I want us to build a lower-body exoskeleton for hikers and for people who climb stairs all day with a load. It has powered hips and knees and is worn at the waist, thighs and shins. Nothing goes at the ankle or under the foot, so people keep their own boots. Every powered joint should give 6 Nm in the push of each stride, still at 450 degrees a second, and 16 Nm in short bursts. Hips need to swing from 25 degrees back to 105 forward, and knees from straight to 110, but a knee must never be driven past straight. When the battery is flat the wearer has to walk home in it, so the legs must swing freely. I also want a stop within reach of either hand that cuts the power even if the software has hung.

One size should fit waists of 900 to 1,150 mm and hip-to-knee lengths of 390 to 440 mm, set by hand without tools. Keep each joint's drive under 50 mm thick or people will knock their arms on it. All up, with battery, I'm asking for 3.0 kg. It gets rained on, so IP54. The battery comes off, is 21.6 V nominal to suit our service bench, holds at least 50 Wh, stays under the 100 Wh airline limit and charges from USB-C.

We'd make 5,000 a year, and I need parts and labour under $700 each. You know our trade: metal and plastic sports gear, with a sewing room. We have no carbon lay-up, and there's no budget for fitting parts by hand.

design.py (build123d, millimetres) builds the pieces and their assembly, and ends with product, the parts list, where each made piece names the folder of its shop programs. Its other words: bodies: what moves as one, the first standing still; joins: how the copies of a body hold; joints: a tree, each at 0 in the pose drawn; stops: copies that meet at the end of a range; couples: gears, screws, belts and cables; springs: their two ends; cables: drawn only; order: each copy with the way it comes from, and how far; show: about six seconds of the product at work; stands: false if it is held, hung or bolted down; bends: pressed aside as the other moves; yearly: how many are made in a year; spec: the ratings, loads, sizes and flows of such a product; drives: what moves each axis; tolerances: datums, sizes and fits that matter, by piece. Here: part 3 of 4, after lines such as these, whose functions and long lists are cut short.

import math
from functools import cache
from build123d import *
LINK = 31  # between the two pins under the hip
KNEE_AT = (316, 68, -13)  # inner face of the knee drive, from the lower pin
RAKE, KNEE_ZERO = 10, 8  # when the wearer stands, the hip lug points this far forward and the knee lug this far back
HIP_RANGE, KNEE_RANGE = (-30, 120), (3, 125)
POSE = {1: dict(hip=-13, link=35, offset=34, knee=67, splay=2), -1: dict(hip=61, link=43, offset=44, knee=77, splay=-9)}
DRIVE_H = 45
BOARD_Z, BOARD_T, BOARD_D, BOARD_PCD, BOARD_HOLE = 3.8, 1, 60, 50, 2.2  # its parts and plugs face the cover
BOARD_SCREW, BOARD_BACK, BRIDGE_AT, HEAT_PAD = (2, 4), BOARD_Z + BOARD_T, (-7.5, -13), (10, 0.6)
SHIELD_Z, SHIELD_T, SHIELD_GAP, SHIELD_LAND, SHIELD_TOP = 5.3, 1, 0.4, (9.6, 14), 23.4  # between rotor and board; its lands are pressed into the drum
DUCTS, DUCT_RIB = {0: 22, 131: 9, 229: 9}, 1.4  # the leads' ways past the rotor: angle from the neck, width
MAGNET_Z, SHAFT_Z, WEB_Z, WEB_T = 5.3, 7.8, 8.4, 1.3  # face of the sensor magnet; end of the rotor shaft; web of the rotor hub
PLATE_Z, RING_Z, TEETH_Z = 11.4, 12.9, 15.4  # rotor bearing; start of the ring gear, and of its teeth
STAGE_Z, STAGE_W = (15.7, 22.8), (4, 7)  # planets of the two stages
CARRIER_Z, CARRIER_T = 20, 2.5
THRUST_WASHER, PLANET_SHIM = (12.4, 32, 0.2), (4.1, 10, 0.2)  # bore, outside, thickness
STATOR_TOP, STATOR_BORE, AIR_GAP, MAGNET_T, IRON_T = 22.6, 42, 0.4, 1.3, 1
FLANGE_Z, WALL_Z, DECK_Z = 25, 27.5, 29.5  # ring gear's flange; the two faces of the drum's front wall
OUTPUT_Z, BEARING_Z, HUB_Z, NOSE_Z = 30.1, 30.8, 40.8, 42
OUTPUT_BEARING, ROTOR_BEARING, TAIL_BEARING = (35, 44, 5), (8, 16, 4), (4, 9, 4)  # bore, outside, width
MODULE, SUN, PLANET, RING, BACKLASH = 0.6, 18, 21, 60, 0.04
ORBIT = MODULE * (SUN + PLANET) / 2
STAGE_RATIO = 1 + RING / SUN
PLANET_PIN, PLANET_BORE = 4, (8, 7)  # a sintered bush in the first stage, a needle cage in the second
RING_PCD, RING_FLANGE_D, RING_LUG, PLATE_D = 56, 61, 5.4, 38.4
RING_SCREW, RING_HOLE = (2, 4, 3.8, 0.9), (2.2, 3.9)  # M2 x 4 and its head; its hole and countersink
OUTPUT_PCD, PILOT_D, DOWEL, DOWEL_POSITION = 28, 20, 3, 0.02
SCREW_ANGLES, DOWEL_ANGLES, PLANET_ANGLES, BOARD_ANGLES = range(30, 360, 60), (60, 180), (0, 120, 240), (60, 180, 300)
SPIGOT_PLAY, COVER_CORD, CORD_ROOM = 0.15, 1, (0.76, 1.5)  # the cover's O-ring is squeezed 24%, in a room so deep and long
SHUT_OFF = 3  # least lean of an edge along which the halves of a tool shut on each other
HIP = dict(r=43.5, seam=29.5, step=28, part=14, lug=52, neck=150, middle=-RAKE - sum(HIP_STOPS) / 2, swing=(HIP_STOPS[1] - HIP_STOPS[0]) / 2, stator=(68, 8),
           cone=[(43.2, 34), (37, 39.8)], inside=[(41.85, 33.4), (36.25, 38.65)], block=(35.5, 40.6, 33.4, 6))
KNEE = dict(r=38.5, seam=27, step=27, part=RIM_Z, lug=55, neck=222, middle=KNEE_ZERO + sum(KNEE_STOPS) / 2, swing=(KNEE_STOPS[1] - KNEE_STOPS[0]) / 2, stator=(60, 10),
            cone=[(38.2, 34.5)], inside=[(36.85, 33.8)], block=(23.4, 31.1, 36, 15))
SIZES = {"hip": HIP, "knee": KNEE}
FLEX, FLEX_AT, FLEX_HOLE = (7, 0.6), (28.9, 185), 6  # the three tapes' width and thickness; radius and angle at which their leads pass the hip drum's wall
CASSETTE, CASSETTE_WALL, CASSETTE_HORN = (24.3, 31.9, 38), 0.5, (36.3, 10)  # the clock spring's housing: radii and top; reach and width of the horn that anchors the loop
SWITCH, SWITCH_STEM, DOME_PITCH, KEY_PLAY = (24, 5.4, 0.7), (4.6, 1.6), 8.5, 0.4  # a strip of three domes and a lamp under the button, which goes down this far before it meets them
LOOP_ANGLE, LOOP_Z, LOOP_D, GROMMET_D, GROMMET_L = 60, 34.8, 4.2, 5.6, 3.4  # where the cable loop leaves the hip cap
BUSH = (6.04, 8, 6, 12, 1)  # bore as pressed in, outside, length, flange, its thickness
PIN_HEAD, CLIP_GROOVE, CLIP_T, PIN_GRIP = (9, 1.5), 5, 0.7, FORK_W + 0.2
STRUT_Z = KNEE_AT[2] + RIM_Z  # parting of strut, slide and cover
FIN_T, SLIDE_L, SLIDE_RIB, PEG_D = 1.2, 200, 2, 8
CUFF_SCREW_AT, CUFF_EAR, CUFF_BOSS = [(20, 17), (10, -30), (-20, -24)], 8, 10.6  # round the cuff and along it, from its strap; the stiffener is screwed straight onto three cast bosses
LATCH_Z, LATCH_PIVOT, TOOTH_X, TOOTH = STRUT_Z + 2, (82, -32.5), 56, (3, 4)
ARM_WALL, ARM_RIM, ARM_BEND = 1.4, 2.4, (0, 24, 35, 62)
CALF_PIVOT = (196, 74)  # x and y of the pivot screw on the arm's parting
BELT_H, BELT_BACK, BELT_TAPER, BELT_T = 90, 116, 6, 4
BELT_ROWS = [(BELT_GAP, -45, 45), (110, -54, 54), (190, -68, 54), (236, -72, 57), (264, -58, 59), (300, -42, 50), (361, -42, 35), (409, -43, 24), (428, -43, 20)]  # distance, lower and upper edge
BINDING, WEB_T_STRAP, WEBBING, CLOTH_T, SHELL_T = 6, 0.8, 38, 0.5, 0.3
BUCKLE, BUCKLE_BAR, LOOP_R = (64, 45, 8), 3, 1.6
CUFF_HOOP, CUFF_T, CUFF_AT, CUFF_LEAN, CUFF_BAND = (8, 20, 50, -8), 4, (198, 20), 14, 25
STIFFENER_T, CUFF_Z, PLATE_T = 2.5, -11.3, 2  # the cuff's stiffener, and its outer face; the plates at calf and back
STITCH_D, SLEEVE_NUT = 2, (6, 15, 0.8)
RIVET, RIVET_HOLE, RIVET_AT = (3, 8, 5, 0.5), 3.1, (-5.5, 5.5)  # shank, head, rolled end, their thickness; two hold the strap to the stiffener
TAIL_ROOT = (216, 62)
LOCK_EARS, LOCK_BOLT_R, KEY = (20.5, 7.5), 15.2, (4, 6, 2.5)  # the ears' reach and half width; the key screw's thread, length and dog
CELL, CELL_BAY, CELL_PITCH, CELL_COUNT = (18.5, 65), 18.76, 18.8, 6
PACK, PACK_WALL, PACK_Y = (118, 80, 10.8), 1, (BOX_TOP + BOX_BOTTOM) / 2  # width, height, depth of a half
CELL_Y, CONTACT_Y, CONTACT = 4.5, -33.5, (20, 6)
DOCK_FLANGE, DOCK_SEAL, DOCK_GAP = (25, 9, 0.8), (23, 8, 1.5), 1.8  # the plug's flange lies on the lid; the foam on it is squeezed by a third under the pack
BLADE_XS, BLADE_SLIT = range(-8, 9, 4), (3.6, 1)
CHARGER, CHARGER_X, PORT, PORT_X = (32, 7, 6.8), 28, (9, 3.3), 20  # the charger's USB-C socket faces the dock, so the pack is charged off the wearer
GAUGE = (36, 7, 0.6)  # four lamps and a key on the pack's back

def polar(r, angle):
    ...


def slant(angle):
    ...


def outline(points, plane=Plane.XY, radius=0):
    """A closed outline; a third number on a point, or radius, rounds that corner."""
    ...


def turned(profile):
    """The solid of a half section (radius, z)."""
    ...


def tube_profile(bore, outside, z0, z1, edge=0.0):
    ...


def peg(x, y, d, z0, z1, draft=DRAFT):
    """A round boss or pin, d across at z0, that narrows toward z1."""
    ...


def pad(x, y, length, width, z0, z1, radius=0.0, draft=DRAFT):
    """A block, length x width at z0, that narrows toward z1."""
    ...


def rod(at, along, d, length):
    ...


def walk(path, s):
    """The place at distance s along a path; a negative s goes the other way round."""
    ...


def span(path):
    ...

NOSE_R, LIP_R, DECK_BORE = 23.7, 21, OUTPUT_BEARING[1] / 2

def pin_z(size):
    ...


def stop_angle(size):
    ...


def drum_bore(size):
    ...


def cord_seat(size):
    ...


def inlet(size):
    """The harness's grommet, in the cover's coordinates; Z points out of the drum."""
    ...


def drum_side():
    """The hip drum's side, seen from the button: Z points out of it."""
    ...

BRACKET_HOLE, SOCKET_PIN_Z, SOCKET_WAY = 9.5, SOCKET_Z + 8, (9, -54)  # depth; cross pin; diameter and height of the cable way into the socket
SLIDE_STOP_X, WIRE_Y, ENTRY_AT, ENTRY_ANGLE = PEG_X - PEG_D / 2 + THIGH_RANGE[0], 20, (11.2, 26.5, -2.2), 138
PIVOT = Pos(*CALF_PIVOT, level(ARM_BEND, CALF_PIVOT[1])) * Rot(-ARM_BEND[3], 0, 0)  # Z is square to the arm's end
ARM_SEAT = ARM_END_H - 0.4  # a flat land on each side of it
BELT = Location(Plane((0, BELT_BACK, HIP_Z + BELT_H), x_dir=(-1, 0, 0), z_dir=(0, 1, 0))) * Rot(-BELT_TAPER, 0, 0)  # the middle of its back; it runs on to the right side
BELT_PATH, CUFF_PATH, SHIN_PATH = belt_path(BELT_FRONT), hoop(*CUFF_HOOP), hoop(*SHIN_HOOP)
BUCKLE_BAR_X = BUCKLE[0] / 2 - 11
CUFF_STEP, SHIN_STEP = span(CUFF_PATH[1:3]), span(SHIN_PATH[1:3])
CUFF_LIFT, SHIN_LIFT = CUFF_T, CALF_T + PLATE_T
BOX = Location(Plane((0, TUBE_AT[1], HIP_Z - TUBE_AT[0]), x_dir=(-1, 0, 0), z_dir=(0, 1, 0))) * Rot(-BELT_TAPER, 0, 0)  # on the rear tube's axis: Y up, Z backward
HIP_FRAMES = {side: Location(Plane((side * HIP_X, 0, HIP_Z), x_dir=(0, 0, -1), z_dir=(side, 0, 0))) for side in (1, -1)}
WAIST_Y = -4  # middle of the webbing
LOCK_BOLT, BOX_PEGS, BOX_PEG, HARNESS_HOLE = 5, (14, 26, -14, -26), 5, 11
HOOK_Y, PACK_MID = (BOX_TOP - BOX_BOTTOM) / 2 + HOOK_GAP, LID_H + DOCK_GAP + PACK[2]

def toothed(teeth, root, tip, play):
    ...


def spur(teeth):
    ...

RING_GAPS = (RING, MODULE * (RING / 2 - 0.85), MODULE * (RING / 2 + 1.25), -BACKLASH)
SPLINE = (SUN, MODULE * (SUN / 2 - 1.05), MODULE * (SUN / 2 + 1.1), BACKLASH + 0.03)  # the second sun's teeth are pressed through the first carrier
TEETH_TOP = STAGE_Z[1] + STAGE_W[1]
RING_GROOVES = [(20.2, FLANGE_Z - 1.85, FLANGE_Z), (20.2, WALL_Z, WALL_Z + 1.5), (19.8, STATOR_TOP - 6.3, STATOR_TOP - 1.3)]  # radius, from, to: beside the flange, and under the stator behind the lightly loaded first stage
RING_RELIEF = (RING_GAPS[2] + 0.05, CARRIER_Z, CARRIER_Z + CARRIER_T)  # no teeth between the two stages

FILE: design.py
RING_OUTSIDE = [(STATOR_BORE / 2 - 0.4, RING_Z), (STATOR_BORE / 2 - 0.02, RING_Z + 0.6), (STATOR_BORE / 2 - 0.02, STATOR_TOP), (22, STATOR_TOP), (22, FLANGE_Z), (RING_FLANGE_D / 2, FLANGE_Z), (RING_FLANGE_D / 2, WALL_Z),
                (DECK_BORE - 0.02, WALL_Z), (DECK_BORE - 0.02, BEARING_Z - 0.4), (DECK_BORE - 0.4, BEARING_Z)]
RING_INSIDE = [(LIP_R - 0.3, BEARING_Z), (LIP_R - 0.3, TEETH_TOP), (RING_GAPS[1] - 0.1, TEETH_TOP), (RING_GAPS[1] - 0.1, TEETH_Z), (PLATE_D / 2, TEETH_Z), (PLATE_D / 2, RING_Z + 0.3), (PLATE_D / 2 + 0.3, RING_Z)]


def ring_flange():
    """The flange is cut back to a lug at each screw and at the dowel."""
    with BuildSketch() as flange:
        Circle(DECK_BORE + 0.5)
        for a in (0, *SCREW_ANGLES):
            with Locations(Rot(0, 0, a) * Pos(RING_PCD / 4, 0)):
                SlotCenterToCenter(RING_PCD / 2, RING_LUG)
        fillet(flange.vertices().filter_by(lambda v: math.hypot(v.X, v.Y) < DECK_BORE + 1), 2.6)
    return flange.sketch


def make_ring_gear():
    with BuildPart() as ring:
        revolve(outline(RING_OUTSIDE + RING_INSIDE, Plane.XZ), Axis.Z)
        add([turned(tube_profile(2 * r, RING_FLANGE_D, *ends)) for r, *ends in RING_GROOVES], mode=Mode.SUBTRACT)
        add(turned(tube_profile(0, 2 * RING_RELIEF[0], *RING_RELIEF[1:])), mode=Mode.SUBTRACT)
        extrude(ring_flange(), amount=DRIVE_H, dir=(0, 0, 1), mode=Mode.INTERSECT)
        extrude(Pos(0, 0, TEETH_Z - 1) * toothed(*RING_GAPS), amount=TEETH_TOP - TEETH_Z + 2, dir=(0, 0, 1), mode=Mode.SUBTRACT)
        add([rod((*polar(RING_PCD / 2, a), FLANGE_Z), (0, 0, 1), RING_SCREW[0], 3) for a in SCREW_ANGLES], mode=Mode.SUBTRACT)
        add(rod((RING_PCD / 2, 0, FLANGE_Z), (0, 0, 1), DOWEL - 0.02, 3), mode=Mode.SUBTRACT)  # the dowel is pressed in here
    return ring.part


PLATE_OUTSIDE = [(9.6, PLATE_Z - 0.9), (9.6, TEETH_Z - 2.2), (PLATE_D / 2 + 0.03, TEETH_Z - 2.2), (PLATE_D / 2 + 0.03, TEETH_Z - 0.4), (PLATE_D / 2 - 0.3, TEETH_Z)]
PLATE_INSIDE = [(ROTOR_BEARING[1] / 2 + 0.3, TEETH_Z), (ROTOR_BEARING[1] / 2 - 0.006, TEETH_Z - 0.3), (ROTOR_BEARING[1] / 2 - 0.006, PLATE_Z), (7.2, PLATE_Z), (7.2, PLATE_Z - 0.9)]
PULLER, PULLER_R = 3, 14.5  # press and puller reach the plate through the rotor hub's windows; the thrust washer covers these holes


def make_motor_plate():
    with BuildPart() as plate:
        revolve(outline(PLATE_OUTSIDE + PLATE_INSIDE, Plane.XZ), Axis.Z)
        add([rod((*polar(PULLER_R, a), PLATE_Z), (0, 0, 1), PULLER, 5) for a in PLANET_ANGLES], mode=Mode.SUBTRACT)
    return plate.part


SENSOR_MAGNET, PINION_TOP, SHAFT_END = (6, 2.5), STAGE_Z[0] + STAGE_W[0] + 0.1, OUTPUT_Z + TAIL_BEARING[2]
TAIL_JOURNAL = TAIL_BEARING[0] - 0.01  # 4 g5: it floats in its bearing
SHAFT_BORE = (4.2, 8)  # for lightness: diameter, depth

SHAFT_PROFILE = [(ROTOR_BEARING[0] / 2 - 0.2, SHAFT_Z), (ROTOR_BEARING[0] / 2, SHAFT_Z + 0.3), (ROTOR_BEARING[0] / 2, TEETH_Z), (spur(SUN)[2], TEETH_Z), (spur(SUN)[2], PINION_TOP),
                 (TAIL_JOURNAL / 2, PINION_TOP), (TAIL_JOURNAL / 2, SHAFT_END - 0.3), (TAIL_JOURNAL / 2 - 0.3, SHAFT_END)]


def make_rotor_shaft():  # the first sun is cut on it
    with BuildPart() as shaft:
        revolve(outline([(0, SHAFT_Z), *SHAFT_PROFILE[:3], (4.2, TEETH_Z), (4.2, PINION_TOP), *SHAFT_PROFILE[5:], (0, SHAFT_END)], Plane.XZ), Axis.Z)
        extrude(Pos(0, 0, TEETH_Z) * toothed(*spur(SUN)), amount=PINION_TOP - TEETH_Z, dir=(0, 0, 1))
        add(rod((0, 0, SHAFT_Z), (0, 0, 1), *SHAFT_BORE), mode=Mode.SUBTRACT)
    return shaft.part


def gear(teeth, bore, width):
    with BuildPart() as wheel:
        extrude(toothed(*spur(teeth)), amount=width, dir=(0, 0, 1))
        add(rod((0, 0, 0), (0, 0, 1), bore, width), mode=Mode.SUBTRACT)
    return wheel.part


SUN_BORE, SUN_W = TAIL_BEARING[0] + 0.08, TEETH_TOP - CARRIER_Z


def make_first_planet():
    return gear(PLANET, PLANET_BORE[0], STAGE_W[0])


def make_second_planet():
    return gear(PLANET, PLANET_BORE[1], STAGE_W[1])


def make_second_sun():
    return gear(SUN, SUN_BORE, SUN_W)


CARRIER_OUTLINE = [(*polar(r, a + turn), corner_r) for a in PLANET_ANGLES for r, turn, corner_r in ((ORBIT + 5.2, -12, 3.5), (ORBIT + 5.2, 12, 3.5), (8.2, 60, 8))]


def make_first_carrier():
    with BuildPart() as carrier:
        extrude(outline(CARRIER_OUTLINE), amount=CARRIER_T)
        extrude(toothed(*SPLINE), amount=CARRIER_T, dir=(0, 0, 1), mode=Mode.SUBTRACT)
        add([rod((*polar(ORBIT, a), 0), (0, 0, 1), PLANET_PIN - 0.02, CARRIER_T) for a in PLANET_ANGLES], mode=Mode.SUBTRACT)
    return carrier.part


def make_thrust_washer():  # one under each stage's planets; it covers the needle cages all the way round
    with BuildPart() as washer:
        with BuildSketch():
            Circle(THRUST_WASHER[1] / 2)
            Circle(THRUST_WASHER[0] / 2, mode=Mode.SUBTRACT)
        extrude(amount=THRUST_WASHER[2])
    return washer.part


OUTPUT_TOP, PIN_DEPTH, OUTPUT_THREAD, DOWEL_DEPTH = HUB_Z - 0.2, 7.5, 6.8, 6.3  # the carrier ends short of the bearings, so that the cap always clamps their inner rings
OUTPUT_POCKET = (8, 2.5)  # between the planets: diameter, depth
OUTPUT_OUTSIDE = [(18.5, OUTPUT_Z), (18.5, BEARING_Z), (OUTPUT_BEARING[0] / 2, BEARING_Z), (OUTPUT_BEARING[0] / 2, OUTPUT_TOP - 0.5), (OUTPUT_BEARING[0] / 2 - 0.3, OUTPUT_TOP)]  # 35 k5
OUTPUT_INSIDE = [(PILOT_D / 2 + 0.3, OUTPUT_TOP), (PILOT_D / 2, OUTPUT_TOP - 0.3), (PILOT_D / 2, HUB_Z - 2.2), (8, HUB_Z - 2.2), (8, SHAFT_END + 1.2), (3.7, SHAFT_END + 1.2), (3.7, SHAFT_END),  # pilot 20 H7
                 (TAIL_BEARING[1] / 2 - 0.006, SHAFT_END), (TAIL_BEARING[1] / 2 - 0.006, OUTPUT_Z + 0.3), (TAIL_BEARING[1] / 2 + 0.3, OUTPUT_Z)]


def make_output_carrier():
    with BuildPart() as carrier:
        revolve(outline(OUTPUT_OUTSIDE + OUTPUT_INSIDE, Plane.XZ), Axis.Z)
        add([rod((*polar(ORBIT, a), OUTPUT_Z), (0, 0, 1), PLANET_PIN - 0.02, PIN_DEPTH) for a in PLANET_ANGLES], mode=Mode.SUBTRACT)
        add([rod((*polar(ORBIT, a + 60), OUTPUT_Z), (0, 0, 1), *OUTPUT_POCKET) for a in PLANET_ANGLES], mode=Mode.SUBTRACT)
        add([rod((*polar(OUTPUT_PCD / 2, a), OUTPUT_TOP), (0, 0, -1), 3, OUTPUT_THREAD) for a in SCREW_ANGLES], mode=Mode.SUBTRACT)
        add([rod((*polar(OUTPUT_PCD / 2, a), OUTPUT_TOP), (0, 0, -1), DOWEL - 0.02, DOWEL_DEPTH) for a in DOWEL_ANGLES], mode=Mode.SUBTRACT)
    return carrier.part


def iron_r(size):
    """Inner radius of the rotor's back iron."""
    return SIZES[size]["stator"][0] / 2 + AIR_GAP + MAGNET_T


def hub_profile(size, stock=0.0):
    """Rim, web and bore; with stock, as cast. Its nose holds the sensor magnet in aluminium, ahead of the steel shaft."""
    r, top, bore, nose = iron_r(size), WEB_Z + WEB_T, ROTOR_BEARING[0] / 2 - 0.015, SENSOR_MAGNET[0] / 2 + 0.05
    seat, hole = [(r - 0.03, top), (r - 0.03, PLATE_Z - 0.3), (r - 0.33, PLATE_Z)], [(bore + 0.3, PLATE_Z), (bore, PLATE_Z - 0.3), (bore, SHAFT_Z - 0.1), (nose, SHAFT_Z - 0.1), (nose, MAGNET_Z)]
    if stock:
        seat, hole = [(r + stock, top), (r + stock - 0.1, PLATE_Z)], [(nose - stock, PLATE_Z), (nose - stock - 0.2, WEB_Z), (nose - stock, MAGNET_Z)]
    return [(4.4, MAGNET_Z), (6, WEB_Z), (r + IRON_T, WEB_Z), (r + IRON_T, top), *seat], [(r - 1.4, PLATE_Z), (r - 1.6, top), (6.2, top), (5.2, PLATE_Z)], hole


HUB_WINDOWS = {"hip": (19, 22), "knee": (17, 20)}  # diameter, and radius of their circle


def rotor_hub(size, stock=0.0):
    with BuildPart() as hub:
        revolve(outline(sum(hub_profile(size, stock), []), Plane.XZ), Axis.Z)
        add([rod((*polar(HUB_WINDOWS[size][1], a), 0), (0, 0, 1), HUB_WINDOWS[size][0], 12) for a in SCREW_ANGLES], mode=Mode.SUBTRACT)
    return hub.part


def make_hip_rotor_hub():
    return rotor_hub("hip")


def make_knee_rotor_hub():
    return rotor_hub("knee")


SHIELD_BORE, SHIELD_BOSS, SHIELD_PRESS = 58, (4.8, WEB_Z - 0.5), 0.03


def shield_r(size):
    """Outer radius of the shield's plate and of the three walls that stand on it."""
    return iron_r(size) + IRON_T + SHIELD_GAP + SHIELD_T


def shield_lands(size):
    """The ribs' outer edge as turned, from their tips."""
    bore = drum_bore(size)
    return [(bore - 0.5, SHIELD_TOP), (bore - 0.5, SHIELD_LAND[1] + 1.5), (bore + SHIELD_PRESS, SHIELD_LAND[1]), (bore + SHIELD_PRESS, SHIELD_LAND[0])]


def sectors(profile, extra):
    """What lies of a ring in each duct's place, so much wider than the duct."""
    return [turned(profile) & Rot(0, 0, angle) * pad(35, 0, 30, width + extra, SHIELD_Z, SHIELD_TOP + 1, 0, 1) for angle, width in DUCTS.items()]


def shield_ducts(size):
    r, foot, top = shield_r(size), SHIELD_Z + SHIELD_T, SHIELD_TOP
    return sectors([(r, foot), (r + 8, foot), (r + 7.5, top), (r + (top - foot) * slant(1), top)], 0)


def cast_land(size, z):
    """Radius of the ribs' outer edge before it is turned."""
    return drum_bore(size) + 0.5 - (z - SHIELD_LAND[0]) * slant(SHUT_OFF)


def rotor_shield(size, cast=False):
    """It carries the driver board, leads the bridge's heat into the drum, and walls the leads off from the rotor."""
    r, foot, (x, y) = shield_r(size), SHIELD_Z + SHIELD_T, BRIDGE_AT
    flare = lambda z: r + (z - foot) * slant(1)
    edge = [(cast_land(size, z), z) for z in (SHIELD_TOP, SHIELD_LAND[0])] if cast else shield_lands(size)
    with BuildPart() as shield:
        add(turned([(SHIELD_BORE / 2 + 0.05, SHIELD_Z), (r - 0.3, SHIELD_Z), (r, SHIELD_Z + 0.3), (r, foot), (SHIELD_BORE / 2, foot)]))
        with BuildSketch(Plane.XY.offset(SHIELD_Z)):  # an arm to each boss, and a tongue behind the bridge
            for angle, start, width in [*((a, BOARD_PCD / 2, 7) for a in BOARD_ANGLES), (math.degrees(math.atan2(-y, x)), math.hypot(x, y), 13)]:
                with Locations(Rot(0, 0, angle) * Pos((start + r) / 2, 0)):
                    SlotCenterToCenter(r - start, width)
            Circle(r - 1, mode=Mode.INTERSECT)
        extrude(amount=SHIELD_T)
        add(sectors([(r - SHIELD_T, foot), (flare(SHIELD_TOP) - SHIELD_T, SHIELD_TOP), *edge, (flare(SHIELD_LAND[0]), SHIELD_LAND[0]), (r, foot)], 2 * DUCT_RIB))
        add(shield_ducts(size), mode=Mode.SUBTRACT)
        add([peg(*polar(BOARD_PCD / 2, a), SHIELD_BOSS[0], z0, z1, 3) for a in BOARD_ANGLES for z0, z1 in ((SHIELD_Z, BOARD_BACK), (foot, SHIELD_BOSS[1]))])
        if not cast:
            add([rod((*polar(BOARD_PCD / 2, a), 0), (0, 0, 1), BOARD_SCREW[0], WEB_Z) for a in BOARD_ANGLES], mode=Mode.SUBTRACT)
    return shield.part


def make_hip_shield():
    return rotor_shield("hip")


def make_knee_shield():
    return rotor_shield("knee")


def make_driver_board():
    with BuildPart() as board:
        with BuildSketch():
            Circle(BOARD_D / 2)
            with Locations(*[polar(BOARD_PCD / 2, a) for a in BOARD_ANGLES]):
                Circle(BOARD_HOLE / 2, mode=Mode.SUBTRACT)
        extrude(amount=BOARD_T)
    return board.part


# ---------------------------------------------------------------- bought parts
SLOTS, POLES, END_TURN = 36, 42, 2


def stator_stack(size):
    d, length = SIZES[size]["stator"]
    with BuildPart() as stack:
        with BuildSketch(Plane.XY.offset(STATOR_TOP - length)):
            Circle(STATOR_BORE / 2 + 2)
            with PolarLocations((d + STATOR_BORE) / 4, SLOTS):
                Rectangle((d - STATOR_BORE) / 2 - 0.1, 2)
            Circle(STATOR_BORE / 2, mode=Mode.SUBTRACT)
        extrude(amount=length)
    return stack.part


def stator_winding(size):
    d, length = SIZES[size]["stator"]
    with BuildPart() as winding:
        revolve(outline(tube_profile(STATOR_BORE + 4.4, d - 1.6, STATOR_TOP - length - END_TURN, STATOR_TOP + END_TURN, 0.8), Plane.XZ), Axis.Z)
        add(stator_stack(size), mode=Mode.SUBTRACT)
    return winding.part


def magnet_ring(size):
    r, length = iron_r(size), SIZES[size]["stator"][1]
    with BuildPart() as ring:
        revolve(outline(tube_profile(2 * r, 2 * (r + IRON_T), WEB_Z + WEB_T, STATOR_TOP + 0.2), Plane.XZ), Axis.Z)
        with BuildSketch(Plane.XY.offset(STATOR_TOP - length)):
            with PolarLocations(r - MAGNET_T / 2 + 0.1, POLES):
                Rectangle(MAGNET_T + 0.2, 3.8)
        extrude(amount=length)
    return ring.part


def race(sizes, outer):
    bore, outside, width = sizes
    third = (outside - bore) * 0.325
    return turned(tube_profile(bore + third + 0.1, outside, 0, width, 0.15) if outer else tube_profile(bore, bore + third, 0, width, 0.15))


def o_ring(bore, cord):
    with BuildPart() as ring:
        Torus((bore + cord) / 2, cord / 2)
    return ring.part


def screw(d, length, head, high, style):
    """Its origin is where the head bears; a countersunk screw's is on its top."""
    crown = {"sunk": [(d / 2, -high), (head / 2, 0), (0, 0)], "cap": [(d / 2, 0), (head / 2, 0), (head / 2, high - 0.2), (head / 2 - 0.2, high), (0, high)],
             "round": [(d / 2, 0), (head / 2, 0), (head / 2, 0.3 * high), (0.42 * head, 0.7 * high), (0.3 * head, high), (0, high)]}[style]
    with BuildPart() as part:
        revolve(outline([(0, -length), (0.4 * d, -length), (d / 2, 0.12 * d - length), *crown], Plane.XZ), Axis.Z)
        with BuildSketch(Plane.XY.offset(crown[-1][1])):
            RegularPolygon(0.37 * d, 6)
        extrude(amount=-0.6 * high, mode=Mode.SUBTRACT)
    return part.part


def dowel(d, length):
    return turned(tube_profile(0, d, 0, length, 0.25))


def make_pin_clip():
    with BuildPart() as clip:
        with BuildSketch():
            Circle(5.5)
            Circle(CLIP_GROOVE / 2, mode=Mode.SUBTRACT)
            Polygon((0, 0), (6, -5), (6, 5), align=None, mode=Mode.SUBTRACT)
        extrude(amount=CLIP_T)
    return clip.part


def make_lock_bolt():
    """A cam lever on its stud, closed; the lever lies along X."""
    with BuildPart() as bolt:
        add(turned([(0, -16), (2, -16), (LOCK_BOLT / 2, -15.4), (LOCK_BOLT / 2, 0), (4, 0), (4, 2), (0, 2)]))
        add(rod((0, -4.5, 6), (0, 1, 0), 10, 9))
        extrude(outline([(0, 11), (0, 7), (40, 6, 1), (40, 8.5, 1)], Plane.XZ), amount=4, both=True)
    return bolt.part


def make_key_screw():
    d, length, dog = KEY
    with BuildPart() as key:
        add(turned([(0, 0), (dog / 2, 0), (dog / 2, 2), (d / 2, 2.6), (d / 2, length), (0, length)]))
        with BuildSketch(Plane.XY.offset(length)):
            RegularPolygon(1, 6, major_radius=False)
        extrude(amount=-2, mode=Mode.SUBTRACT)
    return key.part


def make_hinge_bush():
    bore, outside, length, flange, thick = BUSH
    return turned([(bore / 2, thick), (flange / 2 - 0.1, thick), (flange / 2 - 0.1, 0), (outside / 2, 0), (outside / 2, thick - length + 0.4), (outside / 2 - 0.3, thick - length), (bore / 2, thick - length)])


def make_pivot_nut():
    """Its barrel bears on the arm, so that the screw's load passes by plate and strap."""
    barrel, flange, thick = SLEEVE_NUT
    return turned([(2, -thick), (flange / 2 - 1.5, -thick), (flange / 2, -0.2), (flange / 2, 0), (barrel / 2, 0), (barrel / 2, PLATE_T + WEB_T_STRAP), (2, PLATE_T + WEB_T_STRAP)])


def make_cuff_rivet():
    """As set: its wide head lies on the webbing, under the cuff's foam."""
    (shank, head, roll, thick), grip = RIVET, WEB_T_STRAP + STIFFENER_T
    return turned([(0, -thick), (head / 2 - 0.6, -thick), (head / 2, 0), (shank / 2, 0), (shank / 2, grip), (roll / 2, grip), (roll / 2 - 0.3, grip + thick), (1.2, grip + thick), (1, WEB_T_STRAP), (0, WEB_T_STRAP)])


def make_cell():
    d, length = CELL
    return turned([(0, 0), (d / 2 - 0.4, 0), (d / 2, 0.5), (d / 2, length - 1.7), (d / 2 - 0.4, length - 1.2), (3.3, length - 1.2), (3.3, length), (0, length)])


def blade_contact(plug):
    with BuildPart() as contact:
        add(pad(0, 0, *CONTACT, 0, -7 if plug else 8, 0, 0))
        if plug:
            add(pad(0, 0, *DOCK_FLANGE[:2], 0, DOCK_FLANGE[2], 1, 0))
        add([pad(x, 0, 0.6 if plug else 0.7, 4 if plug else 4.6, 0, 5 + DOCK_GAP if plug else 5.5, 0, 0) for x in BLADE_XS], mode=Mode.ADD if plug else Mode.SUBTRACT)
    return contact.part


def buckle_end(way):
    """The frame at one end of the waist buckle, with the bar that the webbing folds round."""
    length, width, thick = BUCKLE
    with BuildPart() as end:
        add(pad(way * (length / 2 - 9.5), 0, 19, width, -3, 3, 3, 0))
        add(pad(way * (BUCKLE_BAR_X + 1.5), 0, 12, WEBBING + 1.5, -4, 4, 0.6, 0), mode=Mode.SUBTRACT)
        add(rod((way * BUCKLE_BAR_X, -width / 2 + 1, 0), (0, 1, 0), BUCKLE_BAR, width - 2))
        add(pad(way * (length / 2 - 2), 0, 4.2, WEBBING + 1.5, -4, 3.6, 0, 0), mode=Mode.SUBTRACT)
        add(pad(way * (length / 2 - 1.8), 0, 3.4, width - 3, 3.6, 5, 1, 0))
        add([pad(way * (length / 2 - 2), k * (width / 2 - 1.6), 3.2, 2, 0, 4, 0, 0) for k in (1, -1)])
    return end.part


def make_buckle_socket():
    length, width, thick = BUCKLE
    with BuildPart() as socket:
        extrude(outline([(-14, -width / 2), (-9, -width / 2), (-4, 8 - width / 2, 3), (3, 8 - width / 2, 3), (8, -width / 2), (12.9, -width / 2), (12.9, width / 2), (8, width / 2), (3, width / 2 - 8, 3), (-4, width / 2 - 8, 3),
                         (-9, width / 2), (-14, width / 2)]), amount=thick / 2, both=True)
        add([pad(2, 0, 24, width - 5, -2.6, 2.6, 0, 0), pad(-3, 0, 8, 10, -5, 5, 1, 0)], mode=Mode.SUBTRACT)
        extrude(outline([(13, -12), (13, 12), (4, 5), (4, -5)]), amount=5, both=True, mode=Mode.SUBTRACT)
        add(buckle_end(-1))
    return socket.part


def make_buckle_plug():
    width = BUCKLE[1]
    with BuildPart() as plug:
        add(buckle_end(1))
        for k in (1, -1):
            extrude(outline([(14, k * 16), (14, k * (width / 2 - 2.7)), (5, k * (width / 2 - 2.7)), (5, k * (width / 2 - 0.5)), (-3, k * (width / 2 - 1.5)), (-8, k * 16), (-8, k * 13), (0, k * 16)]), amount=2.4, both=True)
        extrude(outline([(14, -13), (14, 13), (3, 4), (3, 1.5), (-8, 1.5), (-8, -1.5), (3, -1.5), (3, -4)]), amount=2.4, both=True)
    return plug.part


def clasp_cheeks(points, width):
    with BuildPart() as cheeks:
        for k in (1, -1):
            extrude(outline(points, Plane.XZ.offset(k * (width / 2 + 2.2) - 1.2), 1), amount=2.4)
    return cheeks.part


def clasp_bar(x, z, width):
    return rod((x, -width / 2 - 2, z), (0, 1, 0), BUCKLE_BAR, width + 4)


def lever_bar(bars):
    return bars[1][0] + 2, bars[0][1] + 4.2


def strap_catch(width, bars):
    """The half of a clasp that hangs in the strap's sewn loop."""
    x, z = bars[0]
    with BuildPart() as catch:
        add([clasp_cheeks([(-x - 2.5, z - 2), (0, z - 2), (0, z + 2.2), (-x - 2.5, z + 2.2)], width), clasp_bar(-x, z, width), clasp_bar(-2, z, width)])
    return catch.part


def strap_buckle(width, bars):
    """The other half: a hook that clicks over the catch, a ladder lock that nips the strap's tail, and a bowed lever."""
    (x, z), (nip_x, nip_z), (end_x, end_z) = *bars, lever_bar(bars)
    hook = [(4, -2), (4, 4.1), (-6.2, 4.1, 2), (-6.2, -2), (-3.6, -2), (-3.1, -1.15), (-3.52, -0.3), (-3.52, 1.52, 1.4), (-0.45, 1.52), (-0.45, -2)]
    with BuildPart() as buckle:
        add(clasp_cheeks([(0.6, z - 2), (x, z - 2), (nip_x + 2, nip_z - 2.2), (end_x + 2.4, end_z - 0.6), (end_x + 1.4, end_z + 2.2), (x, z + 5.8), (0.6, z + 3.4)], width))
        add([pad(2.4, 0, 2.8, width + 4, z - 1.6, z + 3, 0, 0), *[clasp_bar(*at, width) for at in (*bars, lever_bar(bars))]])
        extrude(Pos(0, 0, z) * outline(hook, Plane.XZ), amount=width / 2 - 1, both=True)
    return buckle.part


ENCODER_RING = (64.5, 69, 1.2)
MODULE_BOARD = (90, 3, 11)  # the battery's protection module


def ring_of(bore, outside, length, edge=0.0):
    return turned(tube_profile(bore, outside, 0, length, edge))


def grommet(length):
    return turned([(LOOP_D / 2, 1.2), (GROMMET_D / 2 + 0.2, 1.2), (GROMMET_D / 2 + 0.6, 0), (GROMMET_D / 2, 0), (GROMMET_D / 2, -length), (LOOP_D / 2, -length)])


def make_grommet():
    return grommet(GROMMET_L)


def make_loop_grommet():
    return grommet(HIP["r"] - CASSETTE_HORN[0] - 0.1)


def make_clock_spring_case():
    """Floor and hub. Its spigot keys it to the drum, and the tapes' joints to their leads are potted in it."""
    (bore, rim, top), wall = CASSETTE, CASSETTE_WALL
    with BuildPart() as case:
        revolve(outline([(bore + wall, DECK_Z), (rim, DECK_Z), (rim, DECK_Z + wall), (bore + wall, DECK_Z + wall), (bore + wall, top - wall - 0.1), (bore, top - wall - 0.1), (bore, DECK_Z + wall)], Plane.XZ), Axis.Z)
        add(Pos(FLEX_AT[0], 0) * turned(tube_profile(0, FLEX_HOLE - 0.1, WALL_Z, DECK_Z + 0.4, 0.3)))
    return case.part


def make_clock_spring_lid():
    """Lid and wall. The tapes' joints to the loop are potted in its horn."""
    (bore, rim, top), wall, (reach, width) = CASSETTE, CASSETTE_WALL, CASSETTE_HORN
    with BuildPart() as lid:
        revolve(outline([(bore, top), (rim, top), (rim, DECK_Z + wall + 0.1), (rim - wall, DECK_Z + wall + 0.1), (rim - wall, top - wall), (bore, top - wall)], Plane.XZ), Axis.Z)
        add(pad((rim - wall + reach) / 2 + 0.02, 0, reach - rim + wall, width, LOOP_Z - GROMMET_D / 2, LOOP_Z + GROMMET_D / 2, 0, 0))
    return lid.part


WAY_LINER = (7, 11, 4, 11.55)  # the open grommet in a frame's socket: bore, flange, length, how far it stands from the tube's axis


def make_way_liner():
    bore, flange, length, _ = WAY_LINER
    return turned([(bore / 2 + 0.5, 1), (flange / 2, 1), (flange / 2, 0), (SOCKET_WAY[0] / 2, 0), (SOCKET_WAY[0] / 2, -length), (bore / 2 + 0.5, -length), (bore / 2, 0.5 - length), (bore / 2, 0.5)])


HARNESS_WAY = (1.2, 2.2)  # x and z of one harness where it enters the rear member


def make_harness_seal():
    with BuildPart() as seal:
        add(ring_of(0, HARNESS_HOLE, 4, 0.3))
        add([rod((way * HARNESS_WAY[0], way * HARNESS_WAY[1], 0), (0, 0, 1), LOOP_D, 4) for way in (1, -1)], mode=Mode.SUBTRACT)
    return seal.part


def make_dome_switch():
    length, width, high = SWITCH
    with BuildPart() as switch:
        add(pad(0, 0, length, width, -4, 1, width / 2 - 0.1, 0) & Pos(0, 0, high) * drum_side())
        add(Pos(0, 0, 0.12) * drum_side(), mode=Mode.SUBTRACT)
        add(rod((0, 0, 0.2), (0, 0, -1), SWITCH_STEM[0] - 0.04, SWITCH_STEM[1] + 0.2))
    return switch.part


def make_charger():
    with BuildPart() as charger:
        add([pad(CHARGER_X, 0, *CHARGER[:2], PACK_WALL, PACK_WALL + CHARGER[2], 0, 0), pad(PORT_X, 0, *PORT, 0, PACK_WALL, 1.4, 0)])
        add(pad(PORT_X, 0, 8.34, 2.56, 0, 6.2, 1.2, 0) - pad(PORT_X, 0, 6.69, 0.7, 1.5, 7, 0, 0), mode=Mode.SUBTRACT)  # USB Type-C
    return charger.part


def make_charge_gauge():
    length, width, thick = GAUGE
    with BuildPart() as gauge:
        add([pad(0, 0, length, width, 0, thick, 3, 0), rod((0, 0, 0), (0, 0, -1), SWITCH_STEM[0], PACK_WALL), peg(length / 2 - 5, 0, 5, thick, thick + 0.3)])
        add([peg(4 - 5 * k, 0, 2, thick, thick + 0.1) for k in range(4)])
    return gauge.part


def make_protection_module():
    with BuildPart() as module:
        Box(*MODULE_BOARD, align=(Align.CENTER, Align.CENTER, Align.MIN))
    return module.part


# ---------------------------------------------------------------- places
def radial(angle, r, z):
    """A place on a drum's side, with Z pointing out of it and X round it."""
    return Rot(0, 0, angle) * Pos(r, 0, z) * Rot(0, 90, 0) * Rot(0, 0, 90)


def leg(side):
    pose, hip = POSE[side], HIP_FRAMES[side]
    at = {"hip": hip, "hip turn": -side * (pose["hip"] + RAKE), "knee turn": side * (pose["knee"] + KNEE_ZERO)}
    at["hip cap"] = hip * Rot(0, 0, at["hip turn"])
    at["hip pin"] = at["hip cap"] * Pos(HIP["lug"], 0, pin_z("hip"))
    at["link"] = at["hip pin"] * Rot(0, -pose["link"], 0)
    at["thigh"] = at["link"] * Pos(LINK, 0, 0) * Rot(0, pose["offset"], 0)
    at["knee"] = at["thigh"] * Pos(KNEE_AT[0], side * KNEE_AT[1], KNEE_AT[2])
    at["knee cap"] = at["knee"] * Rot(0, 0, at["knee turn"])
    at["knee pin"] = at["knee cap"] * Pos(KNEE["lug"], 0, pin_z("knee"))
    at["shank"] = at["knee pin"] * Rot(0, -pose["splay"], 0)
    at["loop out"] = at["hip cap"] * radial(side * LOOP_ANGLE, HIP["r"], LOOP_Z)
    at["loop in"] = at["thigh"] * Pos(ENTRY_AT[0], side * ENTRY_AT[1]) * radial(side * ENTRY_ANGLE, 0, ENTRY_AT[2])
    at["latch"] = at["thigh"] * Pos(0, 0, LATCH_Z) * Rot(90 - 90 * side, 0, 0)
    at["cuff"] = at["thigh"] * Pos(CUFF_AT[0], side * CUFF_AT[1], CUFF_Z - STIFFENER_T - WEB_T_STRAP - CUFF_T) * Rot(0, 0, 90 + side * CUFF_LEAN)
    at["pivot"] = at["shank"] * Pos(CALF_PIVOT[0], side * CALF_PIVOT[1], PIVOT.position.Z) * Rot(-side * ARM_BEND[3], 0, 0)
    at["calf"] = at["pivot"] * Pos(0, 0, -ARM_SEAT - WEB_T_STRAP - SHIN_LIFT) * Rot(0, 0, side * 90)
    at["cuff clasp"] = at["cuff"] * walk(CUFF_PATH, -3 * side * CUFF_STEP) * Rot(0, 0, 90 - 90 * side)
    at["shin clasp"] = at["calf"] * walk(SHIN_PATH, SHIN_STEP)
    at["tail"] = at["thigh"] * Pos(TAIL_ROOT[0], side * TAIL_ROOT[1], STRUT_Z - FIN_T - CLOTH_T / 2) * Rot(90 - 90 * side, 0, 0)
    return at


L, R = leg(1), leg(-1)
LEGS = ((1, L), (-1, R))
SIDES = {1: "Left", -1: "Right"}


def drive(k, size, side, at):
    """The places of one drive's moving parts. Its teeth are in step with the ring gear's."""
    turn = at[size + " turn"] - side * stop_angle(size)
    d = dict(k=k, size=size, side=side, name=f"{SIDES[side].lower()} {size}", fixed=at[size], out=at[size + " cap"])
    d["ring"], d["cover"] = (at[size] * Rot(0, 0, side * a) for a in (stop_angle(size), SIZES[size]["neck"]))
    d["carrier"], d["rotor"] = (d["ring"] * Rot(0, 0, STAGE_RATIO ** n * turn) for n in (1, 2))
    for stage, carrier, z, angle in (("first", d["carrier"], STAGE_Z[0], STAGE_RATIO * turn), ("second", d["out"], STAGE_Z[1], turn)):
        d[stage] = [carrier * Rot(0, 0, a) * Pos(ORBIT, 0, z) * Rot(0, 0, -RING / PLANET * angle) for a in PLANET_ANGLES]
    return d


DRIVES = [drive(2 * i + k, size, side, at) for i, size in enumerate(SIZES) for k, (side, at) in enumerate(LEGS)]
HIPS, KNEES = DRIVES[:2], DRIVES[2:]
HINGES = [at[key] * Rot(side * 90, 0, 0) for side, at in LEGS for key in ("hip pin", "thigh", "knee pin")]  # Z points forward along each pin
WAIST_BUCKLE = BELT * walk(BELT_PATH, span(BELT_PATH)) * Pos(0, WAIST_Y + 0.5, BELT_T / 2)
BATTERY = BOX * Pos(0, PACK_Y, PACK_MID)
CELL_ENDS, LOOP_S = (CELL_Y - CELL[1] / 2, CELL_Y + CELL[1] / 2), BELT_ROWS[3][0]
OVER = Rot(180, 0, 0)


def circle(diameter, angles, z):
    return [Pos(*polar(diameter / 2, a), z) for a in angles]


def cover_seal(size):
    return 2 * cord_seat(size) - CORD_ROOM[0] - COVER_CORD, COVER_CORD


# ---------------------------------------------------------------- pieces
GREY, CHARCOAL, BLACK, CLOTH, STEEL = "#5a5d62 paint", "#3b3a3b paint", "#202123 plastic", "#1d1d20 fabric", "steel"
CASTING, GEAR_STEEL, NYLON, ALLOY = "aluminium A380", "case-hardening steel 16MnCr5", "PA6-GF30", "aluminium 7075-T6"


def thread(d, pitch, first, last):
    return [{"male": True, "d": d, "pitch": pitch, "from": [0, 0, first], "to": [0, 0, last]}]


def made(material, finish, *names, **more):
    return {name: {"folder": name.lower().replace(" ", "_"), "material": material, "finish": finish, **more} for name in names}


def bought(name, what, grams, finish=STEEL, **more):
    return {name: {"bought": what, "grams": grams, "finish": finish, **more}}


def handed(*names):
    return [f"{side} {name}" for name in names for side in SIDES.values()]


def bearing(name, what, grams):
    return bought(name + " inner", what, 0.45 * grams) | bought(name + " outer", what, 0.55 * grams)


def motor(size, ratings, stack, copper, magnets):
    what = "frameless BLDC {} {}x{}, ".format("{}", *SIZES[size]["stator"])
    stator = what.format("stator") + f"36 slots, 24 V, {ratings}, two leads a phase, with thermistor"
    return (bought(f"{size.title()} stator", stator, stack, "#55585c paint") | bought(f"{size.title()} winding", stator, copper, "copper")
            | bought(f"{size.title()} magnet ring", what.format("rotor") + "42 magnets on a back iron", magnets))


PIECES = {
    **made(CASTING, GREY, *handed("hip frame")),
    **made(CASTING, CHARCOAL, *handed("hip cap", "thigh strut"), "Knee cap"),
    **made(CASTING, "#2a2a2c paint", *handed("thigh slide")),
    **made("aluminium 6061-T6", "#2a2a2c anodised", "Hip link", "Shank knuckle", "Width lock"),
    **made("aluminium 5052-H32", "#2a2a2c anodised", "Slide web"),
    **made(ALLOY, "#1d1d20 anodised", "Cuff stiffener"),
    **made(ALLOY, "#3b3b3e anodised", "Cover plate"),
    **made(NYLON, "#2b2b2e plastic", *handed("frame cover", "strut cover", "arm outer", "arm inner")),
    **made(NYLON, BLACK, "Latch lever", "Latch housing"),
    **made(NYLON, "#6a6c6e plastic", *handed("belt bracket")),
    **made("PC-ABS", "#3b3b3e plastic", "Hip cover", "Knee cover", "Cap disc"),
    **made("PC-ABS", "#c6d432 plastic", "Accent ring"),
    **made("PC-ABS V0", BLACK, "Box base", "Box lid", "Battery base", "Battery lid"),
    **made("rubber NBR", "black rubber", "Rim seal", "Strap grip"),
    **made("silicone", "black rubber", "Button"),  # smoked, so that the lamp under it shines through
    **made("rubber EPDM", "black rubber", "Box gasket"),
    **made("foam", "black rubber", "Dock seal"),  # closed-cell EPDM
    **made("foam", CLOTH, "Back pad", "Lumbar pad", "Calf pad", *handed("belt pad", "cuff front", "cuff rear")),  # with a knitted facing
    **made("fabric", CLOTH, "Hanging loop", "Pull tab", "Shin strap", "Cuff tail", "Cuff hem", "Wing hem", *handed("belt shell", "lower binding", "upper binding", "wing", "sash", "waist strap", "cuff strap", "cuff sling")),
    **made("PP", BLACK, "Lumbar plate", "Calf plate"),
    **made("titanium grade 5", "titanium", "Rear member", *handed("frame tube")),
    **made("stainless steel 420", "stainless steel", "Hinge pin"),
    **made("stainless steel 304", "stainless steel", "Latch spring"),
    **made("alloy steel 42CrMo4", STEEL, "Ring gear"),
    **made(GEAR_STEEL, STEEL, "Rotor shaft", "First planet", "Second planet", "Second sun"),
    **made("alloy steel 42CrMo4", STEEL, "First carrier"),
    **made("stainless spring steel 301", "stainless steel", "Thrust washer"),
    **made(ALLOY, "aluminium", "Output carrier", "Motor plate"),
    **made(CASTING, "aluminium", "Hip rotor hub", "Knee rotor hub", "Hip shield", "Knee shield"),
    **made("copper", "nickel", "Cell tab", "End tab"),  # the strip comes nickel-plated, as do the cells' cans, and is welded on by laser
    **made("FR4", "green", "Driver board", "Main board"),
    **motor("hip", "0.45 Nm rated, 1.15 Nm peak at 13 A, 95 rpm/V", 63, 28, 36), **motor("knee", "0.4 Nm rated, 1.1 Nm peak at 13 A, 95 rpm/V", 58, 22, 37),
    **bearing("Output bearing", "thin-section ball bearing 6707-2RS 35x44x5, paired for width", 15), **bearing("Rotor bearing", "ball bearing W 618/8-2Z shielded 8x16x4", 3), **bearing("Tail bearing", "BEARING 684", 1),
    **bought("First bush", "sintered bronze bush 4 x 8 x 4", 1, "bronze"), **bought("Second cage", "needle roller and cage K4x7x7", 0.5),
    **bought("First pin", "hardened dowel pin DIN 6325 4m6x6", 0.6), **bought("Second pin", "hardened dowel pin ISO 8734 4m6x14", 1.4),
    # Each gearbox is packed with 1 g of synthetic grease, NLGI 1, good from -40 C.
    **bought("Planet shim", "hardened shim washer 4x10x0.2", 0.1), **bought("Heat pad", "thermal gap pad 10 x 0.6, 6 W/mK", 0.14, "grey rubber", material="silicone"),
    **bought("Ring dowel", "hardened dowel pin 3m6x4", 0.22), **bought("Cap dowel", "hardened dowel pin ISO 8734 3m6x8", 0.44),
    **bought("Latch pin", "grooved pin ISO 8745 2x16", 0.4), **bought("Socket pin", "ISO2338 4x24", 2.4),
    **bought("Sensor magnet", "diametric magnet 6x2.5", 0.5, "nickel"), **bought("Encoder ring", "magnetic code ring 64.5x69x1.2, bonded ferrite", 2, "black rubber"),
    **bought("Read head", "off-axis magnetic encoder read head 3.3 V, 4 mm, with lead", 0.08, BLACK),
    **bought("Face seal", "ORING 44x1.5", 0.3, "black rubber", material="rubber NBR"),  # 50 Shore, PTFE-coated and greased: it drags 0.15 N m

    **bought("Hip cover seal", "ORING 83x1", 0.25, "black rubber"), **bought("Knee cover seal", "ORING 73x1", 0.22, "black rubber"),
    **{name: entry for piece, what, grams in (("Grommet", "4.2x5.6", 0.1), ("Drum grommet", "4.2x5.6", 0.1), ("Loop grommet", "4.2x5.6, long", 0.12), ("Box grommet", "11 mm, for two 4.2 mm cables", 0.3))
       for name, entry in bought(piece, f"split sealing cable grommet {what}, EPDM", grams, "black rubber", material="rubber").items()},
    **bought("Socket grommet", "open cable grommet for a 9 mm hole, 7 mm bore, EPDM", 0.15, "black rubber", material="rubber"),
    **bought("Vent membrane", "self-adhesive acoustic vent 8 mm, ePTFE, IP67", 0.02, BLACK),
    **bought("Dome switch", "sealed membrane switch, three 4 N domes in parallel, 12 V 50 mA, with an LED, and its lead in a 4.6 mm bush", 0.2, BLACK),
    **{name: entry for piece, grams in (("Clock spring case", 1.8), ("Clock spring lid", 2.3)) for name, entry in bought(piece, "clock spring cassette 48.6 x 63.8 x 8.5 for 7 mm tapes, 2 poles 30 V 12 A and 2 signal poles, ends potted", grams, BLACK).items()},
    **bought("Hinge bush", "flanged plain bush 6 x 8 x 6, flange 12, plastic", 0.28, BLACK), **bought("Pin clip", "DIN6799 5", 0.3, "stainless steel"),
    # Every machine screw but the width locks' levers goes in with thread-locking adhesive.
    # The cap screws clamp the output bearings across a gap: they are tightened crosswise to 0.4 N m, and no further.
    **bought("Cap screw", "ISO10642 M3x8", 0.5), **bought("Ring screw", "countersunk Torx screw ISO 14581 M2x4", 0.12, threads=thread(RING_SCREW[0], 0.4, -RING_SCREW[3], -RING_SCREW[1])),
    **bought("Board screw", "cheese head Torx screw ISO 14580 M2x4", 0.18, threads=thread(BOARD_SCREW[0], 0.4, 0, -BOARD_SCREW[1])),
    **bought("Main board screw", "TAPPING 2.2x6.5", 0.2), **bought("Box screw", "TAPPING 2.9x9.5", 0.6), **bought("Lumbar screw", "TAPPING 2.9x9.5", 0.6),
    **bought("Bracket screw", "ISO7380 M4x10", 1.3), **bought("Cuff screw", "ISO7380 M4x10", 1.3, "blackened steel"), **bought("Cover screw", "ISO7380 M3x8", 0.6, "blackened steel"),
    **bought("Latch screw", "ISO4762 M2.5x8", 0.5, "stainless steel"),
    **bought("Lock bolt", "quick-release cam lever with stud M5x16, 4 kN", 7, "#2a2a2c anodised", threads=thread(LOCK_BOLT, 0.8, -2, -16)),
    **bought("Key screw", "dog-point set screw ISO 4028 M4x6", 0.35, "blackened steel", threads=thread(KEY[0], 0.7, 2.6, KEY[1])),
    **bought("Pivot screw", "ISO7380 M4x10", 1.3, "blackened steel"), **bought("Arm screw", "TAPPING 2.2x6.5", 0.2, "blackened steel"),
    **bought("Pivot nut", "flat-head sleeve nut M4, barrel 6 x 2.8, head 15 x 0.8", 1.2, "stainless steel", threads=[{**thread(4, 0.7, -SLEEVE_NUT[2], PLATE_T + WEB_T_STRAP)[0], "male": False}]),
    **bought("Cuff rivet", "semi-tubular rivet 3 x 5, head 8, stainless steel", 0.3, "stainless steel", set=True),
    **bought("Buckle socket", "side-release buckle 38 mm, acetal", 6.4, "#55575a plastic"), **bought("Buckle plug", "side-release buckle 38 mm, acetal", 5.6, BLACK),
    **{name: entry for limb, width, finish, weights in (("Cuff", CUFF_BAND, "#4a4c4f plastic", (3.3, 0.9)), ("Shin", WEBBING, BLACK, (4.4, 1.1))) for part, grams in zip(("buckle", "catch"), weights)
       for name, entry in bought(f"{limb} {part}", f"quick-release hook clasp {width} mm with ladder lock, acetal", grams, finish).items()},
    **bought("Cell", "lithium-ion cell 18650, 3.6 V 2.8 Ah 35 A", 45, "#3d7a4a plastic", material="steel DC01"), **bought("Protection module", "6S protection board (BMS) 21.6 V 35 A, with balancer, fuse and thermistor", 7, "green"),
    **bought("Charger", "USB-C PD charger module for 6S lithium, 25.2 V 1.2 A, potted, with sealed socket", 3, BLACK), **bought("Charge gauge", "sealed membrane charge gauge, four LEDs and a key, 3.3 V, with its lead", 0.3, BLACK),
    **bought("Battery socket", "battery blade socket, 5 poles, 30 V 40 A on two blades a pole", 2, BLACK), **bought("Dock plug", "battery blade plug, 5 poles, 30 V 40 A on two blades a pole", 2, BLACK),
}

# Copies of a piece in one drive, one leg or the waist
EACH = {"Output bearing inner": 2, "Output bearing outer": 2, "Cap dowel": 2, "Cap screw": 6, "Ring screw": 6, "Board screw": 3, "Hinge pin": 3, "Pin clip": 3, "Hinge bush": 6,
        "Thrust washer": 2, "Cuff rivet": 2, "Planet shim": 6, "First bush": 3, "Second cage": 3, **{f"{stage} {part}": 3 for stage in ("First", "Second") for part in ("planet", "pin")}, **{f"{name} screw": 2 for name in ("Bracket", "Cover", "Latch", "Arm")},
        "Cell": CELL_COUNT, "Cell tab": CELL_COUNT - 1, "End tab": 2, "Cuff screw": len(CUFF_SCREW_AT), "Box screw": 6, "Main board screw": 4, "Lumbar screw": 4}


def copies(k, *pieces):
    """The copies of these pieces in the k-th drive or leg."""
    return [f"{piece}-{k * EACH.get(piece, 1) + i + 1}" for piece in pieces for i in range(EACH.get(piece, 1))]


def namer(k, side, size=""):
    """Names copies: 'Ring gear' is the k-th, 'hip frame' takes the side's name, '.stator' the drive's size."""
    def named(*pieces):
        return [c for p in pieces for c in (copies(k % 2, f"{size.title()} {p[1:]}") if p[0] == "." else [f"{SIDES[side]} {p}-1"] if p[0].islower() else copies(k, p))]
    return named


BODIES, JOINS, JOINTS, STOPS, COUPLES, MOTORS, SPRINGS, CABLES = {"waist": []}, [], [], [], [], [], [], []


def spot(place, x=0.0, y=0.0, z=0.0):
    return list((place * Pos(x, y, z)).position)


def way(place, x, y, z):
    return list((place * Pos(x, y, z)).position - place.position)


def join(how, host, guests):
    JOINS.extend([guest, one, how] for one in host for guest in guests)


def hinge(name, on, moves, place, axis, limits=None, now=0, **more):
    JOINTS.append({"name": name, "type": "hinge", "on": on, "moves": moves, "at": spot(place), "axis": way(place, *axis), **({"range": [v - now for v in limits]} if limits else {}), **more})


def put(what, place, direction, travel):
    return {"put": what, "from": way(place, *direction), "travel": travel}


def group(name, first, *steps):
    return {"group": name, "steps": [{"put": first}, *steps]}


def wrapped(*what):  # cloth is laid on and sewn, or threaded through its buckle
    return [{"put": [one], "in_place": "wound"} for one in what]


UP, DOWN = (0, 0, 1), (0, 0, -1)
RATINGS = {"hip": (7.5, 19), "knee": (6.8, 18)}
SPEED = 540  # degrees a second at the rated torque, on 21.6 V; without load 650


def fit_drive(d):
    """Lists one drive's bodies, joints and joins, and gives the steps that build it into its drum, and those that wire and close it."""
    size, side, name, place = d["size"], d["side"], d["name"], d["fixed"]
    n, leg_name = namer(d["k"], side, size), SIDES[side].lower()
    hip = size == "hip"
    drum, lid = (n("hip frame"), n("hip cap")) if hip else (n("thigh strut"), n(".cap"))
    on, out, axis = "waist" if hip else f"{leg_name} thigh", f"{name} output", (0, 0, -side if hip else side)
    outers, inners, washers, shims = n("Output bearing outer"), n("Output bearing inner"), n("Thrust washer"), n("Planet shim")
    BODIES.setdefault(on, []).extend(drum + outers + washers[:1] + n("Ring gear", "Ring dowel", "Ring screw", ".stator", ".winding", "Motor plate", "Rotor bearing outer", "Read head", ".shield", "Heat pad", "Driver board", "Board screw", ".cover", "Cover plate", ".cover seal", "Drum grommet"))
    BODIES[out] = lid + inners + shims[3:] + n("Output carrier", "Tail bearing outer", "Second pin", "Cap dowel", "Cap screw", "Encoder ring", "Face seal", "Accent ring", "Cap disc")
    BODIES[f"{name} carrier"] = n("First carrier", "Second sun", "First pin") + washers[1:] + shims[:3]
    BODIES[f"{name} rotor"] = n("Rotor shaft", ".rotor hub", ".magnet ring", "Sensor magnet", "Rotor bearing inner", "Tail bearing inner")
    hinge(name, on, out, place, axis, HIP_RANGE if hip else KNEE_RANGE, POSE[side][size])
    for stage, carrier, follower, sun, liner in (("Second", out, "carrier", "Second sun", "Second cage"), ("First", f"{name} carrier", "rotor", "Rotor shaft", "First bush")):
        carried = name if carrier == out else carrier
        hinge(f"{name} {follower}", on, f"{name} {follower}", place, axis)
        for i, (planet, cage, at) in enumerate(zip(n(f"{stage} planet"), n(liner), d[stage.lower()])):
            wheel = f"{name} {stage.lower()} planet {i + 1}"
            BODIES[wheel] = [planet, cage]
            hinge(wheel, carrier, wheel, at, axis)
            COUPLES.append({"follows": wheel, "drive": carried, "ratio": -RING / PLANET, "between": [planet, *n("Ring gear")], "planet": True})
        COUPLES.append({"follows": f"{name} {follower}", "drive": carried, "ratio": STAGE_RATIO, "between": [*n(sun), n(f"{stage} planet")[0]], "planet": True})
    MOTORS.append({"joint": name, "by": n(".stator", ".magnet ring"), "rated": RATINGS[size][0], "peak": RATINGS[size][1], "speed": SPEED, "brake": False})
    join("press", n("Output carrier"), inners + n("Tail bearing outer", "Second pin", "Cap dowel"))
    join("press", n("Ring gear"), n("Ring dowel", "Motor plate"))
    join("press", n("First carrier"), n("First pin", "Second sun"))
    join("press", n("Motor plate"), n("Rotor bearing outer"))
    join("press", n("Rotor shaft"), n(".rotor hub", "Rotor bearing inner"))  # the hub with retaining compound as well
    JOINS.extend([bush, planet, "press"] for bush, planet in zip(n("First bush"), n("First planet")))
    join("press", drum, n(".shield"))
    join("snap", drum, n(".cover"))
    for host, guests in ((n("Ring gear"), n(".stator")), (n(".rotor hub"), n(".magnet ring", "Sensor magnet")), (n(".shield"), n("Heat pad")), (n(".cover"), n("Cover plate")), (drum, n("Read head", "Drum grommet")), (lid, n("Encoder ring", "Accent ring", "Cap disc"))):
        join("glue", host, guests)  # ring and disc are self-adhesive trim, peeled off to reach the cap's screws
    # The hip's clock spring comes wound, wired and centred by a tab that is pulled as the cap goes on. Its loop is threaded out through the cap, and its leads through the drum's wall and past the stator.
    spring = [put(n("Clock spring lid", "Clock spring case"), place, DOWN, 20), put(n("Loop grommet"), d["out"], (*polar(1, side * LOOP_ANGLE), 0), 12)] * hip
    capping = [*[put(n("Rim seal"), place, UP, 20)] * hip, group(f"{name} cap set", lid, put(n("Face seal"), place, DOWN, 20), *spring, put(n("Encoder ring"), place, DOWN, 15)),
               put([f"@{name} cap set"], place, UP, 25), put(n("Cap screw"), place, UP, 15)]
    closing = [put(n(".shield"), place, DOWN, 30), put(n("Heat pad"), place, DOWN, 10), put(n("Driver board"), place, DOWN, 15), put(n("Board screw"), place, DOWN, 15),  # the leads are plugged in here, in the open
               group(f"{name} cover set", n(".cover"), put(n("Cover plate"), place, DOWN, 10), put(n(".cover seal"), place, UP, 15)),
               put([f"@{name} cover set"], place, DOWN, 20), put(n("Accent ring"), place, UP, 10), put(n("Cap disc"), place, UP, 10)]
    return [{"put": n("Drum grommet"), "path": [way(d["cover"] * inlet(size), 0, 0, 6), way(place, 0, 0, -25)]},
            group(f"{name} output set", n("Output carrier"), *[put([a, b], place, UP, 15) for a, b in zip(inners, outers)], put(n("Tail bearing inner", "Tail bearing outer"), place, DOWN, 10),
                  put(n("Second pin"), place, DOWN, 12), put(n("Cap dowel"), place, UP, 10), put(shims[3:], place, DOWN, 12), put(n("Second cage"), place, DOWN, 12), put(n("Second planet"), place, DOWN, 12)),
            put([f"@{name} output set"], place, DOWN, 50),
            group(f"{name} ring set", n("Ring gear"), put(n("Ring dowel"), place, UP, 10), put(n(".stator", ".winding"), place, DOWN, 20)),
            put([f"@{name} ring set"], place, DOWN, 40), put(n("Ring screw"), place, UP, 20), put(n("Read head"), place, UP, 20), *capping,
            group(f"{name} first stage", n("First carrier"), put(n("Second sun"), place, UP, 10), put(n("First pin"), place, DOWN, 10), put(washers[1:], place, UP, 12), put(shims[:3], place, DOWN, 10),
                  *(step for i, (planet, bush) in enumerate(zip(n("First planet"), n("First bush")))
                    for step in (group(f"{name} planet {i + 1}", [planet], put([bush], place, DOWN, 10)), put([f"@{name} planet {i + 1}"], place, DOWN, 10)))),
            put([f"@{name} first stage"], place, DOWN, 40), put(washers[:1], place, DOWN, 30),
            group(f"{name} rotor set", n("Motor plate"), put(n("Rotor bearing inner", "Rotor bearing outer"), place, UP, 10), put(n("Rotor shaft"), place, UP, 15), put(n(".rotor hub"), place, DOWN, 10),
                  put(n(".magnet ring"), place, UP, 30), put(n("Sensor magnet"), place, DOWN, 10)),
            put([f"@{name} rotor set"], place, DOWN, 40)], closing
